We clean footpaths, yards and narrow streets for several cities, mostly at night, and can't find enough drivers. We need a compact battery street sweeper that works on its own and can also be driven by a person.

1. Volume: 200 machines a year.
2. Crew: driverless sweeping as the normal mode, with a seat and controls for one driver.
3. Shift: 8 h of driverless sweeping on level ground from one charge. Recharge within 8 h from our GB/T points, 230 V and 32 A.
4. Size, tools parked: at most 4.5 m long, 1.75 m wide over the mirrors and 2.4 m high.
5. Mass: at most 2,800 kg empty. Payload 1,400 kg, counting sweepings, water and driver.
6. Turning: a full turn between walls 7.5 m apart, tools parked.
7. Sweeping: a path at least 2.0 m wide, gutters included. Dust, leaves, litter and grit all shift; stones and wet dirt on demand.
8. Kerbs: a sweeping tool pushed sideways by a kerb must give way below 500 N.
9. Capacity: at least 0.8 m³ of sweepings and 250 l of water for laying dust.
10. Emptying: straight into open containers with walls 1.15 m high, without a ramp.
11. Travel: 35 km/h on the level, and an 18 % ramp fully laden.
12. Ground: all four wheels must stay down when one stands on a 100 mm step.
13. Safety: it must detect people and obstacles all round. Anyone must be able to stop it from either side or from the driver's seat.
14. Environment: outdoors all year, with rain, road salt, wet grit and daily washing.

---

**What the brief fixes**

Laden, the machine weighs 2,500 + 1,400 = 3,900 kg. On an 18 % ramp, with 2 % rolling resistance, it needs 38.3 kN × (0.177 + 0.020) = 7.5 kN, or 2,470 N m at wheels of 328 mm radius. The other hard limits are the 7.5 m turn and the 8 h shift. These three decide the layout.

**Turning between walls**

A rigid frame with steered front wheels is the obvious start. With a 1,740 mm wheelbase and a generous 40° mean lock, its parked brushes sweep a radius of 4.1 m, so it needs 8.2 m.

I hinge the machine in the middle instead, 680 mm behind the front axle and 1,060 mm ahead of the rear one. At 40° the front axle's centre runs on (680 cos 40° + 1,060) / sin 40° = 2,460 mm. The outermost bristles then run on about 3.36 m, which needs 6.7 m.

**A joint that rolls before it steers**

Uneven ground needs a roll axis too. If the rear body rolled behind the steering pins, full lock with 8° of roll would bring the hopper's top about 1,290 × sin 8° × sin 40° = 115 mm nearer to the cab. Only some 36 mm is free there. So a yoke rolls in the front frame, and the rear body steers on the yoke. Roll then leaves that gap alone. Welded stops end the roll at ±8°, which lifts one wheel by 894 × sin 8° = 124 mm.

One 63/35 cylinder under the battery steers. Its lever is shortest, 83 mm, at the retracted end. Pulling there at 120 bar, it gives 25.9 kN × 0.083 m = 2.1 kN m. Scrubbing one laden axle's tyres on the spot takes about 0.7 × 19 kN × 0.076 m = 1.0 kN m, an estimate to be tested.

At mid-stroke, 160 bar could put 49.9 kN × 0.139 m = 6.9 kN m into the yoke. The 80 mm trunnion of 42CrMo4 then sees 138 MPa in bending from steering alone. Wheel loads, its notches and fatigue still have to be worked out.

**Getting dirt past the joint**

The brushes and pick-up belong in front, where they lead the wheels. The hopper belongs behind. A belt elevator would have to cross a joint that steers and rolls, but a hose only bends. So a nozzle under the cab feeds a 180 mm duct and a stretch hose, which rises over the steering axis to a gasket under the hopper's nose. The gasket parts when the hopper tips.

A 6 kW fan on the hopper's top draws the air through a drawer-type screen. The rotating ring runs 2.5 mm clear of the 290 mm inlet, so that little air leaks back. In the 174 mm bore, 20 m/s needs 0.024 m² × 20 = 0.48 m³/s. That should carry grit, but it must be tested.

**Eight hours from 40 kWh**

A 400 V, 100 Ah battery leaves about 36 kWh at 90 % use. At full fan speed the machine draws an estimated 8.5 kW and stops after 4.2 h. A pack for 8 h at that draw would hold about 76 kWh. Scaled from this 350 kg battery it adds some 310 kg, which breaks the 2,800 kg limit.

So the working mode is eco. It limits the fan to 1.8 kW, turns the brushes at 80 rpm and runs the hydraulic pump only on demand. The sum is 1,800 + 700 + 1,100 + 200 + 600 = 4,400 W, or 8.2 h. Boost is kept for stones and wet dirt.

**Brushes that reach out and give way**

Each brush hangs on a parallelogram of 380 mm links, so its tilt stays put as it rises and falls. The arm swings on 20 mm pins. Fully out, the bristles span about 2.3 m.

- **Lift:** about 30 kg at 380 mm needs 112 N m. The 32 mm cylinder gives at least 245 N m at 40 bar.
- **Swing:** bristle drag of 90 N at 0.64 m needs 58 N m. The cylinder's weaker stroke, outward at 20 bar, gives 79 N m at its shortest lever.
- **Spin:** 150 N × 0.6 × 0.31 m = 28 N m, against a rated 55 N m.

The other tools' reliefs open at 50 bar, but the swing cylinders have their own, set to 25 bar on the rod side and 18 bar on the piston side. They sit between lock valve and cylinder, so they also work while the arm is held. With the head pitched 3°, an inward push of about 210 to 240 N moves the arm, the most when it hangs low. Slotted plates and M10 bolts set roll and pitch by hand.

**Drive**

A bought front axle carries a 24 kW motor with an 18:1 gearbox. At peak it gives 160 × 18 × 0.95 = 2,740 N m, above the ramp's 2,470. Its top wheel speed of 323 rpm is 40 km/h. All wheels have disc brakes on taper-roller hubs. The springs carry 3 t per axle, but the drive axle is rated at 2.2 t, so axle loads must be weighed.

**Emptying over a wall**

The hopper pivots high at the rear, at 1,290 mm. Its floor rises 26° toward the tail, so 72° of tip makes it fall at 46°. A low pivot would drop the lip below the container's wall; here the lip ends 1,300 mm high.

Two 50 mm cylinders give 21.3 kN m at lift-off and 12.9 kN m fully tipped, at 120 bar. A full hopper needs roughly 13 kN m at lift-off and far less at the end. A finger on each of the gate's lugs stops it at 90°.

**Materials for 200 a year**

Frames, arms and nozzle are mostly laser-cut and welded S355: plates change without tools, and their flat faces suit a welding jig. The hopper is stainless 304 because wet, salty dirt lies in it. Large skins such as roof and fascia are vacuum-formed ASA, 4 mm thick with 3° or more of draft on their upright walls. The smaller ears and tail pods are injection-moulded with 3 mm walls. The rear body's flat covers are 3 mm aluminium. Water tanks are rotationally moulded polyethylene.

Axles, battery, power box, cylinders, sensors, seat, glass and lamps are bought.

**Seeing, stopping and wiring**

One lidar tops the roof and five near-field lidars cover nose and corners, with four cameras, two radars and four ultrasonic sensors. Three stop buttons open two relays on two channels. Steering stays alive for 2 s, so that the machine brakes under control. From 40 km/h that takes 11.1 / 2 = 5.6 m/s², doubtful in the wet, so the delay must grow to cover the longest stop.

Cables and hoses cross the centre joint in slack arches. Brush cables pass over the king pins, where swinging only bends them. The hopper's lines run along its tipping axis and twist there.

**Building and servicing**

The yoke goes into the front frame, then the rear frame is pinned to it. Axles, wheels, nozzle and arms follow. The finished cab is lowered on four rubber mounts, the battery and most units go in from above, and the finished hopper closes them in. Covers come last. For service, a bar locks the joint, a prop holds the hopper up, and the screen pulls out through the open gate.

**Check against the brief**

- **Volume:** the processes suit 200 a year; still to be costed, which must show whether the injection moulds pay.
- **Crew:** the driver's place is met, with one seat, wheel, pedals and console. Driverless sweeping isn't shown: its software has yet to be proven.
- **Shift:** 8.2 h by calculation, a thin margin, to be tested. A 2 % loss of capacity through age or cold uses it up, so the battery must grow within the mass limit. With a driver and air conditioning it is estimated at 6.7 h.
- **Charging:** 40 kWh / 6.6 kW = 6.1 h plus taper; to be tested.
- **Size:** met at about 4.1 m of 4.5 m, 1.55 m of 1.75 m over the mirrors and 2.155 m of 2.4 m.
- **Mass:** 2,500 kg calculated, to be weighed. Payload adds up to 1,000 kg of sweepings, 285 kg of water and a driver.
- **Turning:** met at 6.7 m.
- **Sweeping width:** missed as an unbroken path. The bristles span 2.3 m, but then a strip of about 230 mm between each brush and the 548 mm wide nozzle stays unswept. Without gaps the path is 548 + 2 × 660 = 1,870 mm. The nozzle must grow to at least 2,000 − 2 × 660 = 680 mm, plus some overlap, and the brushes must lose their 5° of roll, which lifts their inner edges 660 × sin 5° = 58 mm above the outer ones; whether the nozzle then clears the front wheels and still gets enough air has to be worked out. Pick-up is to be tested.
- **Kerbs:** met by calculation for pushes from either side, short of the arm's stops. The worst case is the full 15° of pitch with the arm low, when the bristles stand nearer the king pin. Reliefs at 50 bar would then take some 550 N inward, and 550 × 32² / (32² − 20²) = 900 N outward, against the full piston. The swing cylinders' own reliefs bring these pushes down to 550 × 25 / 50 = 275 N and 900 × 18 / 50 = 324 N. That leaves room for friction, bristle drag and other settings of roll, which are to be tested. A head-on blow or an outward push with the arm fully out meets a closed cylinder and doesn't yield, so the sensors must prevent the one, and the control must keep some stroke free for the other.
- **Capacity:** the tanks hold 285 l of water, but the overflow hose may siphon some 35 l off after filling, which is to be tested. Of the 250 l then left, about 10 l lie below the outlets, so the hose needs a vent at its crest. About 1.0 m³ lies below the screen, and some 0.83 m³ below the mouth of the inlet pipe, so 0.8 m³ of sweepings is met by calculation if they lie level. A 300 mm pipe would leave only 0.78 m³. The 330 mm one adds 0.03 × 1.8 = 0.05 m³ but leaves the air less room above its mouth, so filling is still to be tested.
- **Emptying:** lip height met at 1,300 mm, over walls of 1,150 mm. The fully open gate hangs down to about 1,050 mm, some 430 mm behind the lip, so the container must have free room there; the buyer has to be asked. The lip stands only some 30 mm behind the tail pods, so spillage at a thick container wall is to be tested.
- **Travel:** 40 km/h met by gearing, and 35 km/h by power: rolling takes 0.765 kN × 9.72 m/s = 7.4 kW of 24 kW. Ramp torque is met only at the motor's peak, so for short ramps, and the cities' longest one is still to be asked for; front-wheel grip on a wet ramp is to be tested.
- **Ground:** met at 124 mm for a 100 mm step.
- **Safety:** stop buttons met, one on each side and one on the console; all-round detection is to be tested.
- **Environment:** sealed units, paint and stainless steel; to be tested.

Three tight spots remain. The hopper's nose passes the cab with 10 mm, so the cab's sway on its rubber mounts must be worked out. The fan's 2.5 mm gap leaves little for welding errors, so one jig holds inlet and posts. A brush swung in past its parked position touches the other one, so the control must first swing that one out.

**Unswept strips**

The model that follows still has the 548 mm nozzle between brushes rolled by 5°. This holds up its release, because the unbroken path misses the brief's 2.0 m.

design.py (build123d, millimetres) builds the pieces and their assembly, and ends with product, the parts list, where each made piece names the folder of its shop programs. Part 1 of 9:

FILE: design.py
"""It faces -y, +x is its left side, y = 0 is the front axle."""

import math
from functools import cache

from build123d import *


# ---------------------------------------------------------------- whole machine
LENGTH, WIDTH, HEIGHT = 4080, 1280, 2155
WHEELBASE, TRACK = 1740, 894
EMPTY_KG, PAYLOAD_KG = 2500, 1400
ECO_WATTS = {"fan": 1800, "brushes": 700, "traction": 1100, "hydraulics": 200, "auxiliaries": 600}  # from the battery over a shift: the fan's limit, and estimated means of the rest
SIDES = (1, -1)  # left, right
X, Y, Z = Vector(1, 0, 0), Vector(0, 1, 0), Vector(0, 0, 1)
PITCH = {3: 0.5, 4: 0.7, 5: 0.8, 6: 1, 8: 1.25, 10: 1.5, 12: 1.75, 16: 2, 20: 2.5}  # ISO 261 coarse
CLEAR = {3: 3.4, 4: 4.5, 5: 5.5, 6: 6.6, 8: 9, 10: 11, 12: 13.5, 16: 17.5, 20: 22}  # ISO 273 medium
SKIN = 4  # wall of the formed covers
DRAFT, RIM_GAP = 3, 0.12  # a trimmed rim stands so far off what it meets
STEM, STEM_HOLE = 22, 22.5  # M22 x 1.5 of everything that mounts in a panel (IEC 60947-5-1)
PLAY = 0.05  # taken off a pin that runs in a reamed hole or a bush
BUSH_PRESS, END_PLAY = 0.06, 0.6  # a wrapped bush is so much larger than its H7 seat; a pin is so much longer than its welded fork
RIVET_NUT = {6: (9, 13.7, 6.5), 8: (11, 15.4, 8)}  # hole, depth once set, length of thread
NUT_HOLE = {d: size[0] for d, size in RIVET_NUT.items()}
EARTH_SCREW = 6
TERMINAL_HOLE = 6.4  # hole in the palm
TERMINAL_B = 12  # palm width
TERMINAL_T = 2.0  # palm thickness
TERMINAL_L = 30  # length overall
TERMINAL_TUBE = 7.5  # tube diameter
TERMINAL_INNER = 5.5  # tube bore
TERMINAL_BARREL = 11  # tube length for the crimp
TERMINAL_REACH = TERMINAL_L - TERMINAL_B / 2
S355, S235, C45, CRMO, STAINLESS = "structural steel S355", "mild steel S235", "steel C45", "alloy steel 42CrMo4", "stainless steel 304"
ALUMINIUM, ASA, HDPE, NYLON, EPDM = "aluminium 5052-H32", "ASA", "HDPE", "PA12", "rubber EPDM"
BLACK, WHITE, SELF_WHITE, ZINC, BARE, GLOSS, GREY = "black paint", "white paint", "white plastic", "zinc steel", "stainless steel", "#16171b plastic", "#8d9396 plastic"


def tan(angle):
    return math.tan(math.radians(angle))


def sin(angle):
    return math.sin(math.radians(angle))


def cos(angle):
    return math.cos(math.radians(angle))


def facing(point, way):
    """A place at the point whose z axis looks that way."""
    way = Vector(way).normalized()
    across = Y if abs(way.X) > 0.9 else X
    return Location(Plane(point, x_dir=across - way * across.dot(way), z_dir=way))


def spots(way, xs, ys, zs):
    """A grid of places that all look one way: where screws bear, or holes begin."""
    row = lambda v: v if isinstance(v, (tuple, list)) else (v,)
    return [facing((x, y, z), way) for x in row(xs) for y in row(ys) for z in row(zs)]


def flanks(x, ys, zs):
    """The same grid on the left and right side, looking outward (inward if x is negative)."""
    return [at for s in SIDES for at in spots(X * s, s * x, ys, zs)]


def ring(place, diameter, count, start=0):
    """Places on a pitch circle round a place."""
    return [place * Rot(0, 0, start + 360 * k / count) * Pos(diameter / 2, 0, 0) for k in range(count)]


def each_of(outer, inner):
    """Every inner place, taken along to every outer one."""
    return [a * b for a in outer for b in inner]


def sunk(places, depth):
    return [at * Pos(0, 0, -depth) for at in places]


def ram_places(size, base, tip):
    """Where the barrel and the rod of a cylinder lie between two pins."""
    line = tip.position - base.position
    barrel = Location(Plane(base.position, x_dir=line, z_dir=line.cross(base.z_axis.direction)))
    return barrel, barrel * Pos(line.length - size["closed"], 0, 0)


def along_x(pins):
    """The same pins, all looking along +x: a cylinder between them has its ports on its left."""
    return [facing(at.position, X) for at in pins]


def pm(size):
    return (size, -size)


def both(points):
    """A half outline and its mirror image."""
    return [*points, *((-p[0], *p[1:]) for p in reversed(points) if p[0])]

# ---------------------------------------------------------------- wheels, axles and springs
WHEEL_R, TYRE_W, RIM_R, RIM_W, RIM_FACE, STUD_CIRCLE = 328, 215, 178, 160, 40, 139.7  # 215/70 R14C on 6J x 14, 5 x 139.7
AXLES = [Pos(0, y, WHEEL_R) for y in (0, WHEELBASE)]
WHEEL_ENDS = [facing((s * TRACK / 2, 0, 0), X * s) for s in SIDES]
WHEELS = each_of(AXLES, WHEEL_ENDS)
STUDS, STUD_PITCH = ring(Location(), STUD_CIRCLE, 5, 36), 1.5
SPRING_X, SPRING_W, SPRING_SEAT, SPRING_PACK, SPRING_EYE = 279, 60, 48, 30, (340, 97)
SLEEVE_D, SLEEVE_LONG, SLIPPER = 28, 61.8, (-10, 18)  # each eye rides on a sleeve that its bolt clamps; the rear eye is long, and slips so far
SPRING_PLATE_T, BUMP_STOP = 12, (50, 25, 10)  # diameter, height, stud: an axle rises 37 to its rubber stops and 50 in all
SPRINGS = [Pos(x, 0, 0) for x in pm(SPRING_X)]
SADDLE_BOLTS = spots(Z, pm(40), pm(30), SPRING_SEAT)
SPRING_SLEEVES = flanks(SPRING_X - SLEEVE_LONG / 2, pm(SPRING_EYE[0]), SPRING_EYE[1])
DAMPER_X, DAMPER_LOW, DAMPER_TOP = 238, (-20, -160), (-400, 68)
GEARBOX_X, LAYSHAFT, MOTOR_SHAFT, AXLE_RATIO, LAY_RATIO = (98, 188), (150, -28), (240, -48), 18, 4.5
TRACTION = facing((GEARBOX_X[0], *MOTOR_SHAFT), -X)
GUARD_R, GUARD_W = 380, 215
FLAP_SCREWS = spots(Y, (40, GUARD_W - 40), GUARD_R + 3, -20)
# ---------------------------------------------------------------- front frame
FRAME_X, FRAME_T, FRAME_TOP, FRAME_LOW, CROSS_Y = 310, 10, 650, 380, 432
FRAME_OUT = FRAME_X + FRAME_T
TOW_EYE = 40  # takes the shackle of a tow rope or a lashing
SIDE_PLATES = [Pos(x, 0, 0) for x in (FRAME_X, -FRAME_OUT)]
FRONT_GUARDS, REAR_GUARDS = (each_of([axle], spots(Z, (FRAME_OUT, -FRAME_OUT - GUARD_W), 0, 0)) for axle in AXLES)
HANGERS = [Pos(x, 0, 0) * Rot(0, 0, turn) for x in pm(DAMPER_X + FRAME_T / 2) for turn in (0, 180)]
SPRING_BOLTS = flanks(FRAME_OUT, pm(SPRING_EYE[0]), SPRING_EYE[1])
CHEEK_X, CHEEK_T = 35, 8
CHEEKS = [Pos(x, 0, 0) for x in (CHEEK_X, -CHEEK_X - CHEEK_T)]
NOSE_Y, NOSE_W, NOSE_LOW = -950, 190, 520
NOZZLE_ROOT, LINK_GAP = (-915, 400), 85
KING_X, KING_Y, KING_LOW, KING_TOP, LUG_T = 400, -530, 422, 608, 15
SWING_ANCHOR = (250, -853)
FLANGE_Z, FLANGE_W = (476, FRAME_TOP - FRAME_T), 100
TOOL_VALVES_AT, TOOL_VALVES = Pos(0, 55 - CROSS_Y, FRAME_TOP) * Rot(0, 0, 180), (200, 80, 130)
TOOL_VALVE_FEET = spots(-Z, pm(75), pm(24), 0)
MOUNT_H, MOUNT_STUD, MOUNT_Z = 30, 28, FRAME_TOP + FRAME_T
FRONT_MOUNTS, REAR_MOUNTS = spots(Z, pm(150), -745, MOUNT_Z), spots(Z, pm(265), 392, MOUNT_Z)
DUCT_D, DUCT_RISE, DUCT_LONG = 180, 22, 530
DUCT = facing((0, -140, 487), (0, cos(DUCT_RISE), sin(DUCT_RISE)))  # it clears the axle at full bump
# ---------------------------------------------------------------- centre joint
# The yoke rolls in the front frame and the rear body steers on the yoke: so rolling never brings the rear body nearer to the cab.
PIVOT_Y, PIVOT_D, PIVOT_LUGS, PIVOT_LUG_T, STEER = 680, 40, (275, 560), 25, 40
PIVOT = facing((0, PIVOT_Y, 0), Z)
EAR_Z = [z + rise for z in PIVOT_LUGS for rise in (-LUG_T - 1.5, PIVOT_LUG_T + 2.25)]
PIVOT_PINS = [facing((0, PIVOT_Y, EAR_Z[0]), Z), facing((0, PIVOT_Y, EAR_Z[3] + LUG_T), -Z)]
PIVOT_PIN = [(PIVOT_D - 4 - PLAY, 60), (PIVOT_D - PLAY, 58), (PIVOT_D - PLAY, 0), (78, 0), (78, -7), (76, -8)]
KEEPERS = spots(-Z, pm(30), 0, -8)
YOKE_Y, YOKE_T, YOKE_W, ROLL_Z, ROLL = 600, 25, 90, 430, 8
ROLL_FACE, ROLL_T, ROLL_W = 545, 20, 180  # the bulkhead that carries the rear end of the trunnion housing
TRUNNION_AT = facing((0, YOKE_Y - YOKE_T, ROLL_Z), -Y)
TRUNNION = [(76 - PLAY, 181.3), (80 - PLAY, 179.3), (80 - PLAY, 20), (148, 20), (150, 19), (150, 0), (60, 0), (60, -9), (58, -10)]
HOUSING = [(113, 155), (115, 154), (115, 1), (113, 0)]
TRUNNION_BOLTS, END_BOLTS = ring(Rot(180, 0, 0), 114, 4, 45), ring(Location(), 46, 3)
STEER_Z, RAM_GRIP = 360, 46
STEER_RAM = dict(bore=63, rod=35, stroke=180, closed=451, pin=25, wide=RAM_GRIP, slot=LUG_T + 1)
STEER_PINS = spots(-Z, -215, 1210, STEER_Z) + spots(-Z, -140, PIVOT_Y, STEER_Z)  # the cylinder lies under the battery, with its ports inboard
LOCK_X, LOCK_Y, LOCK_LONG, LOCK_T = 240, 480, 300, 10
LOCK_BOLTS = spots(Z, (LOCK_X, LOCK_X - LOCK_LONG), LOCK_Y, PIVOT_LUGS[1] + PIVOT_LUG_T + LOCK_T)
SENSOR_TOP = 644
SENSOR_FEET, SENSOR_SCREWS = spots(Z, pm(18), 790, PIVOT_LUGS[1] + PIVOT_LUG_T), spots(Z, pm(18), PIVOT_Y, SENSOR_TOP)
# ---------------------------------------------------------------- rear frame
REAR_FRONT, REAR_SECOND, REAR_END, TRAY_Z, TRAY_T, REAR_TOP = 815, 940, 2470, 480, 8, 770
TRAY_TOP, BULKHEAD_T = TRAY_Z + TRAY_T, {REAR_FRONT: 20, REAR_SECOND: 12}
TIP_Y, TIP_Z, TIP = 2470, 1290, 72  # tipped, the floor falls 46 degrees, and its lip stands 1300 high and beyond the tail
RUNNER_X = 348
TIP_BOSS = [(58, 54), (60, 53), (60, 1), (58, 0)]
TIP_BASE, TIP_LUG = (2250, 429), (2050, 1115)
RISER_TOP, RISER_Y, GASKET_T, GASKET_SQUEEZE = 1193, 809, 10, 3
STOWED, PROP_SCREWS = facing((100, RISER_Y, 920), -Y), spots(Z, 0, pm(150), 4)
HOPPER_SWITCH = Pos(-105, 770, RISER_TOP)
COVER_X = 550
OUTRIGGERS = [(1380, 670), (1660, 775), (2330, 1190), (2385, 620)]
REST_PAD, REST_Y, BUFFER_STUD = (80, 68, 20), 962, 16
REST_PADS = spots(Z, pm(FRAME_X + FRAME_T / 2), REST_Y, REAR_TOP)
SHELF_Y, SHELF_Z, SADDLE_X = (960, 1330), 345, 430
SHELF_SCREWS = (SHELF_Y[0] + 40, SHELF_Y[1] - 40)
POST_X, POST_TOP, BUMPER = 430, 1270, (330, 560)
DECK_Z, DECK_Y = 800, (1720, 2360)
DECK_BOLTS = flanks(FRAME_OUT, (1890, 2200), DECK_Z + 38)
BATTERY_Y, BATTERY_SIZE = 1590, (596, 1160, 282)
BATTERY_BOLTS = spots(-Z, pm(60), -520, 0) + spots(-Z, pm(170), (-200, 300, 520), 0)  # the first pair stands clear of the steering cylinder
PACK_AT, AUX_AT = Pos(-180, 2325, TRAY_TOP), Pos(205, 2325, TRAY_TOP)
UNIT_FEET = spots(-Z, pm(65), pm(95), 0)
PUMP_AT = [Pos(30, y, TRAY_TOP) for y in (2255, 2395)]
PUMP_FEET = spots(-Z, pm(28), 0, 0)
REAR_RADAR = facing((0, REAR_END + FRAME_T, 385), Y)
RADAR_FEET = spots(-Z, pm(24), 0, 0)
POD_SCREWS = spots(Y, pm(508), REAR_END + FRAME_T, (385, 505))
INLET_AT, INLET_SCREWS = facing((200, REAR_END + FRAME_T, 420), Y), spots(Z, pm(40), 0, 0)
SONARS = spots(Y, pm(385), REAR_END + FRAME_T, 520)
SERVICE_HINGES, SERVICE_LATCH_Z = (620, 1120), 900
# studs of the earth straps: front frame to cab, front frame to rear frame, rear frame to hopper
EARTHS = [Location(Plane(point, x_dir=lead, z_dir=way)) for point, lead, way in (
    ((290, CROSS_Y + 12, 625), Z, Y), ((FRAME_X, 392, 770), Y, X), ((200, CROSS_Y + 12, 625), Z, Y), ((210, REAR_FRONT, 742), X, -Y), ((FRAME_OUT, 2425, 1250), -Z, X), ((RUNNER_X + LUG_T, 2330, 1310), -Z, X))]

# ---------------------------------------------------------------- brush arms
LINK, LINK_T, LINK_X, LINK_R = 380, 10, 23, 22
ARM_ROOT, ARM_RAISED, ARM_LOWERED = (-100, 473), 14, -12  # here new bristles touch the road, and at -17 they lie on it; the cylinder reaches -38, to follow their wear to half length, and gutters
SWING_POSE, SWING, LEVER_R, LEVER_ANGLE = -3, (-7, 49), 110, 15
KING_GRIP, LINK_GRIP = LUG_T + 2 + LINK_T, 2 * (CHEEK_X + CHEEK_T)
# the strokes end with the joints' ranges, so that a cylinder at its stop drives nothing into the body; only downward does the road end the lift first
SWING_RAM = dict(bore=32, rod=20, stroke=105, closed=270, pin=20, wide=KING_GRIP, slot=LINK_T + 1)
LIFT_RAM = dict(bore=32, rod=20, stroke=78, closed=332, pin=20, wide=45, slot=0)
KINGS = [Pos(s * KING_X, KING_Y, 0) * Rot(0, 0, s * SWING_POSE) for s in SIDES]
LEVER = (-LEVER_R * cos(LEVER_ANGLE), LEVER_R * sin(LEVER_ANGLE))
SWING_PINS = [[facing((s * SWING_ANCHOR[0], SWING_ANCHOR[1], KING_LOW + LINK_T / 2), -Z * s), facing((king * Pos(s * LEVER[0], LEVER[1], KING_LOW + LINK_T / 2)).position, -Z * s)] for s, king in zip(SIDES, KINGS)]
KING_PINS = [facing((0, 0, KING_LOW - 2 - LUG_T), Z), facing((0, 0, KING_TOP + 2 + LUG_T), -Z)]
ARM_TIP = (ARM_ROOT[0] - LINK * cos(ARM_RAISED), ARM_ROOT[1] + LINK * sin(ARM_RAISED))
KNUCKLE_Y, KNUCKLE_Z, KNUCKLE_T = -38, 20, 10
KNUCKLES = [king * Pos(0, *ARM_TIP) for king in KINGS]
# ---------------------------------------------------------------- brush heads: set by hand in roll and pitch
HEAD_ROLL, ROLL_POSE, ROLL_BOLT_R = 15, 5, 36
HEAD_PITCH, PITCH_POSE, PITCH_BOLT_R = 15, 3, 52
CRADLE_W, CRADLE_T, CRADLE_LONG = 68, 10, 116
FORK_T, FORK_W, FORK_REACH = 6, CRADLE_W + 0.2, 144
ROLL_AT = facing((0, KNUCKLE_Y - KNUCKLE_T, KNUCKLE_Z), -Y)
ROLL_BOLTS = spots(-Y, 0, 0, (0, *pm(ROLL_BOLT_R)))
FORKS = [knuckle * Pos(ROLL_AT.position) * Rot(0, s * ROLL_POSE, 0) for s, knuckle in zip(SIDES, KNUCKLES)]
HEADS = [fork * Pos(0, -FORK_REACH, -25) * Rot(PITCH_POSE, 0, 0) for fork in FORKS]
PITCH_BOLTS = flanks(FORK_W + FORK_T, 0, (0, PITCH_BOLT_R))
MOTOR_Z, MOTOR_W, MOTOR_H = -42, 112, 165
MOTOR_FEET, COVER_SCREWS = spots(-Z, pm(44), pm(44), 0), spots(Z, pm(36), 20, MOTOR_H)
BRUSH_DRIVES = [head * Pos(0, 0, MOTOR_Z) for head in HEADS]
SHAFT_D, HUB_Z, KEY_W, KEY_REACH = 28, -43, 8, 17.3  # DIN 6885 key 8 x 7
PILOT_D, PILOT_H = 46, 3  # centres the impeller, and the brush plates
HUB = [(48, 28), (50, 27), (50, 12), (98, 12), (100, 11), (100, 1), (98, 0), (PILOT_D - 0.02, 0), (PILOT_D - 0.02, 0.5 - PILOT_H), (PILOT_D - 1, -PILOT_H)]
HUB_BOLTS = ring(Rot(180, 0, 0), 76, 4, 45)
DISC_D, DISC_T, BACK_T, BRUSH_D, BRISTLE_H = 426, 5, 22, 660, 240
BRUSH_STUDS = ring(Location(), 320, 4, 20)
JET_D, JET_ANGLE, JET_BEND = 8, 54, 40  # the spray passes the disc and wets the road 100 ahead of the bristles
NOZZLE_RAISED, NOZZLE_LOWERED, NOZZLE_LIFT = -10, -29.3, 120
NOZZLE_RAM = {**LIFT_RAM, "stroke": 35, "closed": 340}  # it lets the nozzle follow a dip 25 deep
NOZZLE_TIP = (NOZZLE_ROOT[0] + LINK * cos(NOZZLE_RAISED), NOZZLE_ROOT[1] + LINK * sin(NOZZLE_RAISED))
HOOD_SIDE = 12
HOOD_W, HOOD_T, HOOD_TOP, HOOD_FRONT, HOOD_KNEE, HOOD_SLOPE, HOOD_RUN = 274, 4, 305, -605, -500, 35, 230
HOOD_BACK = (HOOD_KNEE + HOOD_RUN * cos(HOOD_SLOPE), HOOD_TOP - HOOD_RUN * sin(HOOD_SLOPE))
HOOD_MOUTH = facing((0, (HOOD_KNEE + HOOD_BACK[0]) / 2, (HOOD_TOP + HOOD_BACK[1]) / 2), (0, sin(HOOD_SLOPE), cos(HOOD_SLOPE)))
SKIRT_SCREWS = spots(Y, (-230, -80, 80, 230), HOOD_BACK[0], 152)
FLAP_Y, FLAP_Z, FLAP, FLAP_PIPE = -620, 285, 70, (21.3, 12.3)
FLAP_RAM = dict(bore=25, rod=14, stroke=75, closed=178, pin=12, wide=20, slot=8.6)
FLAP_PINS = [facing((150, -405, 335), X), facing((150, FLAP_Y - 60 * sin(FLAP / 2), FLAP_Z + 60 * cos(FLAP / 2)), X)]
SUCTION_JET = Pos(-130, -578, HOOD_TOP)
CASTOR_R, CASTOR_HUB = 62.5, 48
CASTORS = flanks(HOOD_W + HOOD_SIDE, -535, NOZZLE_LIFT + CASTOR_R)

# ---------------------------------------------------------------- roof cap and sensor pod
ROOF_W, ROOF_TOP, ROOF_CREST_Y, ROOF_R, ROOF_SHOULDER = 538, 2020, 300, 3900, 72
ROOF_RIM, ROOF_SEAM, GUTTER_DROP, GUTTER_X, CAB_BACK = 1735, 190, 98, 554, 445
ROOF_AXIS = Axis((0, ROOF_CREST_Y, ROOF_TOP - ROOF_R), X)
BROW_Y, BROW_R, BROW_EDGE = -888, 3600, 12
CAMERA_DECK, CAMERA_BAR = 1896, 105
POD_Y, POD_TOP, POD_R, POD_EDGE, POD_BLEND = -545, 2098, 1000, 30, 12
POD_NOSE, POD_TAIL, POD_W, POD_SLOPE, POD_WAIST, POD_NOSE_R, POD_FLARE = -874, -150, 252, 27, 1980, 135, 25
NOTCH, NOTCH_D = facing((0, -862, 1930), X), 56
NOSE_LIDAR, TOP_LIDAR = Pos(0, -827, 1909), Pos(0, POD_Y, POD_TOP)
LIDAR_FEET, LIDAR_CABLE = spots(-Z, pm(40), 0, 0), Pos(0, -38, 0)
PLUG_WAY, LIDAR_SOCKET = 18, facing((0, 50, 22), Y)  # a corner lidar's M12 socket stands in such a hole, which clocks it
CAMERAS = spots(-Y, pm(46), -876, 1860)
CAMERA_SEATS = sunk(CAMERAS, 26)
WORK_LAMP_X, WORK_LAMP_Z = 444, 1790
BEAD_R, BEAD_H, BEAD_X = 90, 5, 330
# ---------------------------------------------------------------- fascia
CAB_FRONT, WALL_T, FASCIA_Y, FASCIA_EDGE, FASCIA_BOW = -800, 3, -972, 14, (400, 1500, 9)
FASCIA_BACK = CAB_FRONT - WALL_T - RIM_GAP
FASCIA = [(250, 702, 200), (400, 680, 60), (525, 680, 25), (574, 1119, 25), (358, 1119, 45), (257, 952, 45)]  # half of the rim
FASCIA_DRAFTS = [4, 4, 4, 12, 19, 30]  # of the wall that leaves each corner
HEADLAMP_X, HEADLAMP_Z, DISH_R, DISH_DEPTH = 428, 965, 47, 6
INDICATOR, RUNNING_LAMP = (516, 1052), (336, 812)
RADAR = facing((0, FASCIA_Y, 772), -Y)
FASCIA_SCREWS = spots(-Y, (-260, -150, 150, 260), FASCIA_Y, 770)
EAR_TOP, EAR_WIDEST, EAR_NOTCH, EAR_LOW = 1025, 880, (748, 792), 682
MOULDED, SLOT_DRAFT, EAR_SLOT_Y = 3, 1, -846  # wall of the mouldings
EAR_SCREWS = [at for s in SIDES for at in spots(-Y, (s * 556, s * 606), FASCIA_BACK - MOULDED, sum(EAR_NOTCH) / 2)]
EAR_WAYS = spots(Y, pm(578), EAR_SLOT_Y, sum(EAR_NOTCH) / 2)
EAR_LIDARS = [Pos(x, EAR_SLOT_Y, EAR_NOTCH[0]) * Rot(SLOT_DRAFT, 0, 0) * Pos(0, -44, 0) for x in pm(578)]
# ---------------------------------------------------------------- cab
FLOOR_Z, FLOOR_T, FLOOR_W, RISER, SEAT_DECK = MOUNT_Z + MOUNT_H, 5, 509, -430, 900
FLOOR_TOP, DECK_TOP = FLOOR_Z + FLOOR_T, SEAT_DECK + FLOOR_T
SILL_X, SILL_SEAL, SILL_STRIP = 530, 8, 15  # the floor reaches so far in the doorways; the glass squeezes the seal on its edge to 6
WELL_Z, WELL_W, WELL_END = 800, 235, 90  # the seat stands in a well: its cushion is 920 high, a driver's eyes 1680, and he has 990 of headroom
PILLAR, CAB_W, PILLAR_Y, WALL_Y = 50, 535, (-775, 225, 355), 130
PILLAR_X, RAIL_DROP = CAB_W - PILLAR / 2, 88
BOW_Y, BOW_X = (POD_Y, -100, 160, PILLAR_Y[2]), 400
HEADER = (-760, 1765)
TAB_X, TAB_Y = (*pm(240), *pm(410)), -768  # screws along the front of the roof
GLASS_Y, GLASS_T, GLASS_TOP, GLASS_FLAT, GLASS_W = -850, 5, 1750, 330, 532
DOOR_X, DOOR_Y, DOOR_LOW, ARCH_R, HOOP, HOOP_Y, DOOR_SKIN = CAB_W + 1, (-762, 200), 630, 395, 25, (-731, 183), 16
HINGE_Y, HINGE_Z, HINGE_HOLES, HINGE_CRANK, DOOR_OPEN = 204, (1200, 1720), 21, 3, 90
LATCH_Y, LATCH_Z, LATCH_REACH, LATCH_TURN = -660, 1178, 56.5, 80
LOCK_TURN, LOCK_PINION, BOLT_FACE, BOLT_TIP = 45, 14, -57.5, -81  # of the cab doors, from the foot of the handle
BOLT_THROW = LOCK_PINION * math.radians(LOCK_TURN)
WINDOW, WINDOW_MID, WINDOW_R, WINDOW_RIM, GLASS_ROOM = (780, 370), (-290, 1500), 50, 12, 2
LOCK_SEAT, LOCK_EAR = -GLASS_T - HOOP, 8
LOCK_SCREWS = spots(-Z, HOOP_Y[0] - LATCH_Y, pm(38), LOCK_SEAT)
STRIKER_X, STRIKER_PITCH, STRIKER_T = 14, 60, 4  # its screws, from the middle of the pillar and of the lock
STRIKER_SCREWS = [at for s in SIDES for at in spots(Y, s * (PILLAR_X - STRIKER_X), PILLAR_Y[0] + PILLAR / 2, [LATCH_Z + step for step in pm(STRIKER_PITCH)])]
STRUT = dict(bore=15, rod=8, stroke=225, closed=328, pin=8, wide=11.5, slot=0)
STRUT_Z, STRUT_LUG, STRUT_SHOULDER, STRUT_SPACER = 1826, (22, 20), 16, 4  # underside of its lugs, their reach and thickness
STRUT_DROP = (STRUT_SHOULDER + STRUT_SPACER) / 2
STRUT_PINS = [spots(-Z, s * (CAB_W - PILLAR - STRUT_LUG[0]), -330, STRUT_Z - STRUT_DROP) + spots(-Z, s * (DOOR_X - HOOP - STRUT_LUG[0]), 4, STRUT_Z - STRUT_DROP) for s in SIDES]
WRAP_T, WRAP_R, WRAP_TOP, WRAP_LOW = 3, 60, 1912, 400
WRAP_SCREWS, HATCH_SCREWS = flanks(CAB_W + WRAP_T, PILLAR_Y[2], (1000, 1820)), flanks(CAB_W + WRAP_T, PILLAR_Y[2], (1400, 1650))
STOP_BUTTONS = flanks(CAB_W + WRAP_T, 290, 1150)
WIPER_X, WIPER_Y, WIPER_Z, WIPER_ARM, WIPER_POSE, WIPER_SWEEP, BLADE = (15, 60), -893, 1778, 440, 44, 80, 520
WIPER_PIVOTS = spots(-Y, WIPER_X, WIPER_Y, WIPER_Z)
WIPER_TIPS = [Pos(WIPER_ARM * sin(WIPER_POSE), 0, -WIPER_ARM * cos(WIPER_POSE)) * at for at in WIPER_PIVOTS]
CRADLE_FEET = spots(-Z, pm(16), HEADER[0] + 4, HEADER[1] + 20)
WIPER_FEET = spots(Y, (-90, 40), HEADER[0] - 20, HEADER[1] + 4)
MIRROR_Y, MIRROR_ARM, MIRROR_TOP, MIRROR = -812, (590, 735), 1755, (709, 1597)
MIRROR_FOOT, MIRROR_SOCKET = 1575, (21.3, 16.1, 100)  # the socket is 1/2 inch pipe
MIRROR_SCREWS = flanks(CAB_W + 4, -782, (1520, 1590, 1660))
SIDE_CAMERA_WAY, CAMERA_PINS, CAMERA_FLAT = 1470, spots(Z, pm(20), 0, -3), 10  # pins clock the side cameras, and a flat on their stems the front ones
SEAT_X, COLUMN_Y, CONSOLE_Y = -210, -590, -560
WHEEL_AT = facing((SEAT_X, COLUMN_Y + 55, 1290), (0, sin(6), cos(6)))
COLUMN_SCREWS, DISPLAY_SCREWS = spots(-Y, SEAT_X, COLUMN_Y, (1080, 1200)), spots(-Y, (215, 315), CONSOLE_Y, 1370)
CONTROLS = spots(Y, (130, 230, 330), CONSOLE_Y + 4, 1190)
COLUMN_DEEP, CONSOLE_DEEP = 120, 150
COLUMN_POSTS, CONSOLE_POSTS = spots(-Y, SEAT_X, COLUMN_Y, (920, 1140)), spots(-Y, 200, CONSOLE_Y, 940) + spots(-Y, 410, CONSOLE_Y, 1200)
STAND_BOLTS = spots(Z, (SEAT_X - 60, SEAT_X + 60), COLUMN_Y + 40, FLOOR_TOP) + spots(Z, (200, 400), CONSOLE_Y + 40, FLOOR_TOP)
STAND_FOOT, STAND_RIB = 112, (5, 440)
HEEL_BOLTS = [Pos(0, 52, 0) * at for at in STAND_BOLTS]
STAND_RIBS = spots(Z, (SEAT_X - 86, SEAT_X + 86), COLUMN_Y, FLOOR_TOP) + spots(Z, (165, 365), CONSOLE_Y, FLOOR_TOP)
SEAT_AT, COMPUTER_AT, COOLER_AT, BOARD_AT = Pos(SEAT_X, -140, WELL_Z + FLOOR_T), Pos(370, -270, DECK_TOP), Pos(290, 0, DECK_TOP), Pos(140, -300, DECK_TOP + 10)
COMPUTER, COOLER = (230, 240, 130), (380, 230, 300)
PEDALS, PEDAL_FEET = spots(Z, (-365, -30), -700, FLOOR_TOP), spots(-Z, 0, pm(30), 0)
BOARD_T, BOARD_R, PLUG_H = 1.6, 3, 12  # the stop board and the middles of its plugs
PLUGS = {"supply": (-40, 76), "stop loops": (0, 76), "safe": (32, 76), "commands": (0, -8),
         **{name: (16 * k - 40, -78) for k, name in enumerate(("water", "coolant", "wiper", "beacon", "headlamps", "lamps"))}}
BOARD, BOARD_HOLES, LID_SCREWS = (120, 180), spots(Z, pm(54), (-84, 0, 84), 0), spots(Z, pm(84), 0, -10)
CABLE_WAYS = spots(Z, 60, -150, SEAT_DECK) + spots(Z, pm(440), -740, FLOOR_Z)
FRONT_WAYS, REAR_WAYS, BOW_WAYS = spots(Y, (-HEADLAMP_X, 0, HEADLAMP_X), CAB_FRONT, 850), spots(-Y, pm(BOW_X), WALL_Y, 1965), spots(Y, (-440, 0, 440), 22, -50)
CONSOLE_WAY = facing((300, CONSOLE_Y, 940), -Y)
BEAM, BEAM_Y, LEG_W, LEG_LONG, FOOT_T = 60, 380, 90, 70, 8
TANK, TANK_T, SADDLE_T = (950, 277, 1020), 6, 9  # 243 l, 10 clear of the pillars; the saddle tanks stand under its head
TANK_AT = Pos(0, WALL_Y + WALL_T + TANK[1] / 2, DECK_TOP + TANK[2] / 2)
TANK_PAD = (14, 40, 200)  # foam on the pillars, squeezed to 10
STRAP_X, STRAP_FOOT, STRAP_HEAD = 350, CAB_BACK - 15, WALL_Y - 18
STRAP_FEET, STRAP_HEADS = spots(Z, pm(STRAP_X), STRAP_FOOT, DECK_TOP), spots(Z, pm(STRAP_X), STRAP_HEAD, DECK_TOP + TANK[2])

# ---------------------------------------------------------------- hopper and fan
HOPPER_W, SHELL, HOPPER_FRONT, HOPPER_FLOOR, HOPPER_KNEE, HOPPER_SLOPE, HOPPER_BACK, HOPPER_TOP = 510, 4, 917, 800, 1241, 26, 2500, 1730
NOSE_FLOOR, HOPPER_NOSE = RISER_TOP + GASKET_T - GASKET_SQUEEZE, (100, 570)
TIP_RAM = dict(bore=50, rod=30, stroke=500, closed=712, pin=25, wide=RAM_GRIP, slot=LUG_T + 1)
TIP_PINS = [[facing((s * (RUNNER_X + LUG_T / 2), y, z), -X * s) for y, z in (TIP_BASE, TIP_LUG)] for s in SIDES]
TIP_RAM_PINS = [sunk([base * Rot(180, 0, 0), tip], RAM_GRIP / 2) for base, tip in TIP_PINS]  # the lower pin goes in through the side plate, so that its circlip lies outside
TIP_AXES, TIP_GRIP = flanks(-RUNNER_X - LUG_T, TIP_Y, TIP_Z), LUG_T + 3.5 + TIP_BOSS[0][1]
GATE_Y, GATE_Z, GATE, GATE_X, GASKET = 2515, 1750, 90, HOPPER_W + LUG_T + 2, 8
GATE_LEVER, GATE_SEAL = 52, 12  # the foam is squeezed to GASKET
GATE_PINS = [[facing((s * (GATE_X + LINK_T / 2), GATE_Y - GATE_LEVER - back, GATE_Z - GATE_LEVER), -X * s) for back in (SWING_RAM["closed"] + 1, 0)] for s in SIDES]
ANCHOR_BOLTS = flanks(GATE_X + LINK_T, [GATE_PINS[0][0].position.Y - ahead for ahead in (46, 94)], GATE_Z - GATE_LEVER)
HOPPER_FOOT, RIB_T, RIB_DEEP, BEARER_DEEP, RUNNER_START, RUNNER_DEEP, RUNNER_EYE = (240, 290, 10), 12, 90, 40, 120, 80, 36
RIB_LEG, BEARER_LEG = (15, 140), 40  # they turn so far up the side walls
GATE_AXES = flanks(HOPPER_W, GATE_Y, GATE_Z)
FAN_AT, FAN_D, FAN_EYE, BLADE_H, BLADES, SCROLL_H, LID_T = Pos(0, 1250, HOPPER_TOP), 500, 300, 80, 10, 135, 5
FAN_INLET_D, EYE_GAP = FAN_EYE - 10, 2.5  # the impeller's ring runs so close round the inlet, so that little air leaks back from the scroll
FAN_DRIVE = FAN_AT * Pos(0, 0, SCROLL_H + LID_T)
FAN_POSTS, FAN_FEET = [Pos(x, y, 0) for x, y in ((-235, 235), (-255, -255), (280, -275), (383, 250))], ring(Rot(180, 0, 0), 170, 4, 45)
SCREEN_Z, SCREEN_HALF, SCREEN_PLAY, RAIL, PULL_T = 1640, 260, 1.5, (12, 20), 4
SCREEN_W, SCREEN_FRONT = HOPPER_W - SHELL - SCREEN_PLAY, FAN_AT.position.Y - SCREEN_HALF
EXHAUST_H, EXHAUST_START, EXHAUST_KNEE, EXHAUST_END, EXHAUST_W = 95, 1582, 1900, 2468, 489  # from the scroll to the slots of the spoiler
EXHAUST_ROOTS, EXHAUST_POSTS = {1: (356, EXHAUST_START - 1), -1: (58, 1527)}, [Pos(x, y, HOPPER_TOP + EXHAUST_H) for x, y in ((340, 1950), (-120, 1950), (380, 2380), (-380, 2380))]
# ---------------------------------------------------------------- covers of the rear body
PANEL, SIDE_X, WEDGE_Y, SHOULDER_Y, WEDGE_R, SHOULDER_R = 3, 557, 425, 913, 110, 150
BELT_Z, COVER_TOP, SIDE_SEAM, DIAGONAL_Y, DIAGONAL = 735, 1716, 1050, 1480, 35
CAP_TOP, CAP_CREST, CAP_R, CAP_EDGE, CAP_END = 2000, 900, 7600, 80, 2470
NOSE_STAYS, SIDE_STAYS, CAP_STAYS = [(1015, 860), (1015, 1640)], [(1090, 860), (1090, 1640), (1420, 940), (1750, 1640), (2100, 1620), (2420, 1590)], (1100, 1700, 2300)
SPOILER_SCREWS = spots(Z, (-420, 0, 420), CAP_END - 22, HOPPER_TOP)
CORNERS = [Pos(0, 0, (BUMPER[1] + POST_TOP) / 2) * Rot(0, turn, 0) for turn in (0, 180)]
TAIL_LAMP_Z = (-195, -65, 65, 195)
TAIL_LAMPS = [facing((s * 497, REAR_END + PANEL, (BUMPER[1] + POST_TOP) / 2 + z), Y) for z in TAIL_LAMP_Z for s in SIDES]
POD_MID = sum(at.position.Z for at in POD_SCREWS) / len(POD_SCREWS)
SERVICE_Y = REAR_END + FRAME_T
TAIL_POD_RIM, TAIL_SLOT_Y = 2435, SERVICE_Y + 4
TAIL_SEAT = Pos(0, TAIL_SLOT_Y, -22) * Rot(-SLOT_DRAFT, 0, 0) * Pos(0, 40, 0)
TAIL_PODS, TAIL_LIDARS = [Pos(0, 0, POD_MID) * Rot(0, turn, 0) for turn in (0, 180)], [Pos(x, 0, POD_MID) * TAIL_SEAT * Rot(0, 0, 180) for x in pm(578)]
POD_SEATS = [Pos(0, MOULDED, -POD_MID) * at for at in POD_SCREWS[:2]]
SERVICE_LATCH = Location(Plane((-365, SERVICE_Y + 3, SERVICE_LATCH_Z), x_dir=X, z_dir=Y))
SIDE_SONARS = flanks(COVER_X - 1 + PANEL, 1350, 520)
# ---------------------------------------------------------------- units on the rear frame
POWER_AT, CHARGER_AT, VALVES_AT = (Pos(x, y, DECK_Z + 4) for x, y in ((0, 1880), (115, 2200), (-190, 2200)))
POWER_BOX, CHARGER, VALVE_BLOCK, AUX_BATTERY = (540, 260, 160), (330, 220, 110), (200, 220, 130), (180, 240, 200)
PACK_SOCKET = Pos(0, 80, 306)
AUX_POLES = spots(Z, pm(45), 85, AUX_BATTERY[2] + 16)
RADIATOR_AT, RADIATOR_FEET = Pos(0, DECK_Y[1] - 4, DECK_Z + 4), spots(-Z, pm(200), -12, 0)
SADDLE, STRAP_GROOVE = (208, 296, 426), 4  # 21 l each
SADDLES = spots(Z, pm(SADDLE_X), sum(SHELF_Y) / 2, SHELF_Z + 4 + SADDLE[2] / 2)


# ================================================================ features
CUT, KEEP = Mode.SUBTRACT, Mode.INTERSECT
FLOOR = (Align.CENTER, Align.CENTER, Align.MIN)


def side_at(x):
    """Sketch plane with y and z as its axes; it extrudes toward +x."""
    return Plane.YZ.offset(x)


def front_at(y):
    """Sketch plane with x and z as its axes; it extrudes toward -y."""
    return Plane.XZ.offset(-y)


def top_at(z):
    return Plane.XY.offset(z)


def trace(plane, corners, closed=False):
    """Lines through corners (u, v), or (u, v, radius) where they are rounded."""
    points, runs = [Vector(c[0], c[1]) for c in corners], []
    for k, (corner, p) in enumerate(zip(corners, points)):
        back, on = (points[k - 1] - p).normalized(), (points[(k + 1) % len(points)] - p).normalized()
        radius, half = corner[2] if len(corner) > 2 else 0, math.acos(max(-1, min(1, back.dot(on)))) / 2
        reach = radius and radius / math.tan(half)
        runs.append([p + back * reach, p + (back + on).normalized() * (radius / math.sin(half) - radius), p + on * reach] if radius else [p])
    edges = []
    for run, following in zip(runs, runs[1:] + runs[:closed]):
        if len(run) == 3:
            edges.append(Edge.make_three_point_arc(*run))
        if (following[0] - run[-1]).length > 1e-5:
            edges.append(Edge.make_line(run[-1], following[0]))
    return plane * Wire(edges)


def outline(plane, corners):
    return plane * Face(trace(Plane.XY, corners, True))


def rect(u0, u1, v0, v1, radius=0):
    return [(u0, v0, radius), (u1, v0, radius), (u1, v1, radius), (u0, v1, radius)]


def slab(plane, thickness, corners, mode=Mode.ADD):
    """Extrudes an outline from its plane."""
    extrude(outline(plane, corners), amount=thickness, dir=plane.z_dir, mode=mode)


def block(xs, ys, zs, radius=0, mode=Mode.ADD):
    """A box between two x, two y and two z, with rounded upright edges."""
    slab(top_at(min(zs)), max(zs) - min(zs), rect(*xs, *ys, radius), mode)


def folded(plane, width, path, thickness, radius):
    """Sheet bent along a path, extruded from the plane. The metal lies left of the path (right if the thickness is negative)."""
    points = [Vector(p[0], p[1]) for p in path]
    lefts = [Z.cross(b - a).normalized() for a, b in zip(points, points[1:])]
    near, far = [], []
    for k, p in enumerate(points):
        a, b = lefts[max(k - 1, 0)], lefts[min(k, len(lefts) - 1)]
        q, turn = p + (a + b) * (thickness / (1 + a.dot(b))), a.cross(b).Z * thickness
        inside = path[k][2] if len(path[k]) > 2 else radius
        near.append((p.X, p.Y, (inside + abs(thickness) * (turn > 0)) * (abs(turn) > 1e-9)))
        far.append((q.X, q.Y, (inside + abs(thickness) * (turn < 0)) * (abs(turn) > 1e-9)))
    slab(plane, width, near + far[::-1])


def turned(corners, place=Location(), mode=Mode.ADD):
    """Revolves an outline (radius, z) about a place's z axis."""
    add(Solid.revolve(outline(Plane.XZ, corners), 360, Axis.Z).moved(place), mode=mode)


def rod(places, diameter, length, mode=Mode.ADD):
    """Cylinders that stand on the places."""
    with Locations(*places):
        Cylinder(diameter / 2, length, align=FLOOR, mode=mode)


def holes(places, diameter, depth=30):
    """Holes that go in from the places."""
    rod(sunk(places, depth), diameter, depth, CUT)


def through(places, diameter, reach=30):
    """Holes that go both ways from the places."""
    rod(sunk(places, reach), diameter, 2 * reach, CUT)


def cushion(points, radius):
    """The convex body through the points, grown by a radius that rounds its edges."""
    with BuildPart() as core:
        ConvexPolyhedron(points)
    return core.solid().offset_3d(None, radius)


def tray(plane, corners, drafts, depth, inset):
    """A drafted body on an anticlockwise outline, set in by so much; drafts holds the angle of the wall that leaves each corner."""
    points = [Vector(c[0], c[1]) for c in corners]
    inward = [Z.cross(b - a).normalized() for a, b in zip(points, points[1:] + points[:1])]

    def corner(k, height):
        a, b = inward[k - 1], inward[k]
        da, db = (height * tan(d) + inset / cos(d) for d in (drafts[k - 1], drafts[k]))
        return points[k] + Vector(da * b.Y - db * a.Y, a.X * db - b.X * da) / a.cross(b).Z

    with BuildPart() as body:
        loft([outline(plane.offset(h), [tuple(corner(k, h))[:2] for k in range(len(points))]) for h in (-20 - inset, depth)], ruled=True)
        for k, c in enumerate(corners):
            middle = plane.from_local_coords(corner(k, depth / 2) + Z * (depth / 2))
            fillet(min(body.edges(), key=lambda e: e.distance_to(middle)), c[2] - inset * math.copysign(1, inward[k - 1].cross(inward[k]).Z))
    return body.part


def dish(plane, corners, depth, edge, inset, draft=DRAFT):
    """A tray with a flat top and a rounded edge."""
    with BuildPart() as body:
        add(tray(plane, corners, [draft] * len(corners), depth - inset, inset))
        fillet(body.faces().sort_by(Axis(plane.origin, plane.z_dir))[-1].edges(), edge - inset)
    return body.part


def bent_tube(path, outside, wall, square=False):
    """Round or square tube along a path; a square one's path lies in a y-z plane."""
    with BuildPart() as tube:
        with BuildSketch(Plane(path @ 0, z_dir=path % 0, x_dir=X if square else None)) as section:
            for size, mode in ((outside, Mode.ADD), (outside - 2 * wall, CUT)):
                RectangleRounded(size, size, 1.5 * wall - (outside - size) / 2, mode=mode) if square else Circle(size / 2, mode=mode)
        sweep(section.sketch, path)
    return tube.part


def mirrored(part):
    with BuildPart() as other:
        add(part.mirror(Plane.YZ))
    return other.part


def formed(body, xs, ys, zs, wall=SKIN):
    """The sheet over a forming tool, trimmed to a box; body(inset) is the outer shape, set in by so much."""
    add(body(0))
    block(xs, ys, zs, mode=KEEP)
    add(body(wall), mode=CUT)


# ================================================================ standard parts
HEXAGON = {5: (8, 3.5, 4.7), 6: (10, 4, 5.2), 8: (13, 5.3, 6.8), 10: (16, 6.4, 8.4), 12: (18, 7.5, 10.8), 16: (24, 10, 14.8)}  # across flats, head, nut
CAP = {3: (5.5, 2.5), 4: (7, 3), 5: (8.5, 4), 6: (10, 5), 8: (13, 6), 10: (16, 8), 12: (18, 10), 16: (24, 14)}  # head, key
BUTTON = {4: (7.6, 2.2, 2.5), 5: (9.5, 2.75, 3), 6: (10.5, 3.3, 4), 8: (14, 4.4, 5)}  # head, height, key
CIRCLIP = {12: (11.5, 1, 1.8, 3.3, 3.4, 3.3, 1.7), 20: (19, 1.2, 2.6, 4, 4, 3.6, 2), 25: (23.9, 1.2, 3, 4.4, 4, 4.2, 2)}  # DIN 471: groove, thickness, back, lug and its width, gap, holes


def hexagon(z, across, height, mode=Mode.ADD):
    slab(top_at(z), height, [(across / 2 / cos(30) * cos(a), across / 2 / cos(30) * sin(a)) for a in range(0, 360, 60)], mode)


@cache
def hex_bolt(d, length):
    with BuildPart() as bolt:
        hexagon(0, *HEXAGON[d][:2])
        rod([Pos(0, 0, -length)], d, length)
    return bolt.part


@cache
def cap_screw(d, length):
    with BuildPart() as screw:
        turned([(0, -length), (d / 2, -length), (d / 2, 0), (CAP[d][0] / 2, 0), (CAP[d][0] / 2, d), (0, d)])
        hexagon(d / 2, CAP[d][1], d, CUT)
    return screw.part


@cache
def button_screw(d, length):
    head, high, key = BUTTON[d]
    with BuildPart() as screw:
        turned([(0, -length), (d / 2, -length), (d / 2, 0), (head / 2, 0), (head / 2, 0.3 * high), (0.4 * head, 0.7 * high), (0.27 * head, high), (0, high)])
        hexagon(0.4 * high, key, high, CUT)
    return screw.part


@cache
def hex_nut(d):
    with BuildPart() as nut:
        hexagon(0, HEXAGON[d][0], HEXAGON[d][2])
        through([Location()], d)
    return nut.part


@cache
def lock_nut(d):
    across, _, high = HEXAGON[d]
    with BuildPart() as nut:
        add(hex_nut(d))
        turned([(d / 2, high), (0.47 * across, high), (0.4 * across, high + 0.3 * d), (d / 2, high + 0.3 * d)])
    return nut.part


def rivet_nut(d):
    """Drawn as set, swelled into its hole; the sunk head and the collar behind the sheet are left off"""
    hole, deep, thread = RIVET_NUT[d]
    with BuildPart() as nut:
        turned([(d / 2, -deep), (hole / 2 - 0.4, -deep), (hole / 2, 0.4 - deep), (hole / 2, 0), (d / 2 + 0.6, 0), (d / 2 + 0.6, thread - deep), (d / 2, thread - deep)])
    return nut.part


def nut_thread(d):
    _, deep, thread = RIVET_NUT[d]
    return taps([Pos(0, 0, thread - deep)], d, thread)


@cache
def make_rivet_nut_6():
    return rivet_nut(6)


@cache
def make_rivet_nut_8():
    return rivet_nut(8)


def grommet(hole, panel):
    """Its barb is pushed through a hole in a panel that lies from z = 0 down."""
    bore, rim, barb = 0.4 * hole, hole / 2 + 3.5, 0.54 * hole
    with BuildPart() as part:
        turned([(bore, 2, 0.8), (rim, 2, 1), (rim, 0), (hole / 2, 0), (hole / 2, -panel), (barb, -panel), (hole / 2 - 1, -panel - 3), (bore, -panel - 3, 0.8)])
    return part.part


@cache
def make_floor_grommet():
    return grommet(50, FLOOR_T)


@cache
def make_wall_grommet():
    return grommet(30, WALL_T)


@cache
def make_bow_grommet():
    return grommet(30, 4)


@cache
def make_terminal_lug():
    end = TERMINAL_L - TERMINAL_B / 2
    with BuildPart() as lug:
        with BuildSketch():
            Circle(TERMINAL_B / 2)
            with Locations((TERMINAL_B / 4, 0)):
                Rectangle(TERMINAL_B / 2 + 0.2, TERMINAL_B)
            Circle(TERMINAL_HOLE / 2, mode=Mode.SUBTRACT)
        extrude(amount=TERMINAL_T)
        with BuildSketch(Plane.YZ.offset(TERMINAL_B / 2)):  # the flat palm opens into the tube
            with Locations((0, TERMINAL_T / 2)):
                RectangleRounded(TERMINAL_B, TERMINAL_T, 0.2 * TERMINAL_T)
        with BuildSketch(Plane.YZ.offset(end - TERMINAL_BARREL)):
            with Locations((0, TERMINAL_TUBE / 2)):
                RectangleRounded(TERMINAL_TUBE, TERMINAL_TUBE, TERMINAL_TUBE / 2 - 0.02)  # as good as round
        loft()
        with BuildSketch(Plane.YZ.offset(end - TERMINAL_BARREL)):
            with Locations((0, TERMINAL_TUBE / 2)):
                Circle(TERMINAL_TUBE / 2)
        extrude(amount=TERMINAL_BARREL)
        with BuildSketch(Plane.YZ.offset(end)):
            with Locations((0, TERMINAL_TUBE / 2)):
                Circle(TERMINAL_INNER / 2)
        extrude(amount=-TERMINAL_BARREL, mode=Mode.SUBTRACT)
        with Locations((end - TERMINAL_BARREL + 1.3, 0, TERMINAL_TUBE)):
            Cylinder(0.8, TERMINAL_TUBE, mode=Mode.SUBTRACT)  # to see that the wire is home
    return lug.part


def sleeve(outside, inside, length):
    with BuildPart() as part:
        turned(rect(inside / 2, outside / 2, 0, length))
    return part.part

def box_tube(wide, high, wall, length, start=0, end=0):
    """Rectangular tube along z. The ends are mitred so that they rise with y."""
    with BuildPart() as tube:
        slab(top_at(-high), length + 2 * high, rect(*pm(wide / 2), *pm(high / 2), 1.5 * wall))
        slab(top_at(-high), length + 2 * high, rect(*pm(wide / 2 - wall), *pm(high / 2 - wall), wall / 2), CUT)
        split(bisect_by=Plane((0, 0, 0), z_dir=(0, -sin(start), cos(start))), keep=Keep.TOP)
        split(bisect_by=Plane((0, 0, length), z_dir=(0, -sin(end), cos(end))), keep=Keep.BOTTOM)
    return tube.part


def flanged_bush(bore, outside, length, flange):
    """Wrapped PTFE-lined bush; the flange seats on z = 0."""
    wall, seat = (outside - bore) / 2, (outside + BUSH_PRESS) / 2
    with BuildPart() as bush:
        turned([(bore / 2, wall - length), (seat - 0.3, wall - length), (seat, wall - length + 0.6), (seat, 0), (flange / 2, 0), (flange / 2, wall), (bore / 2, wall)])
    return bush.part
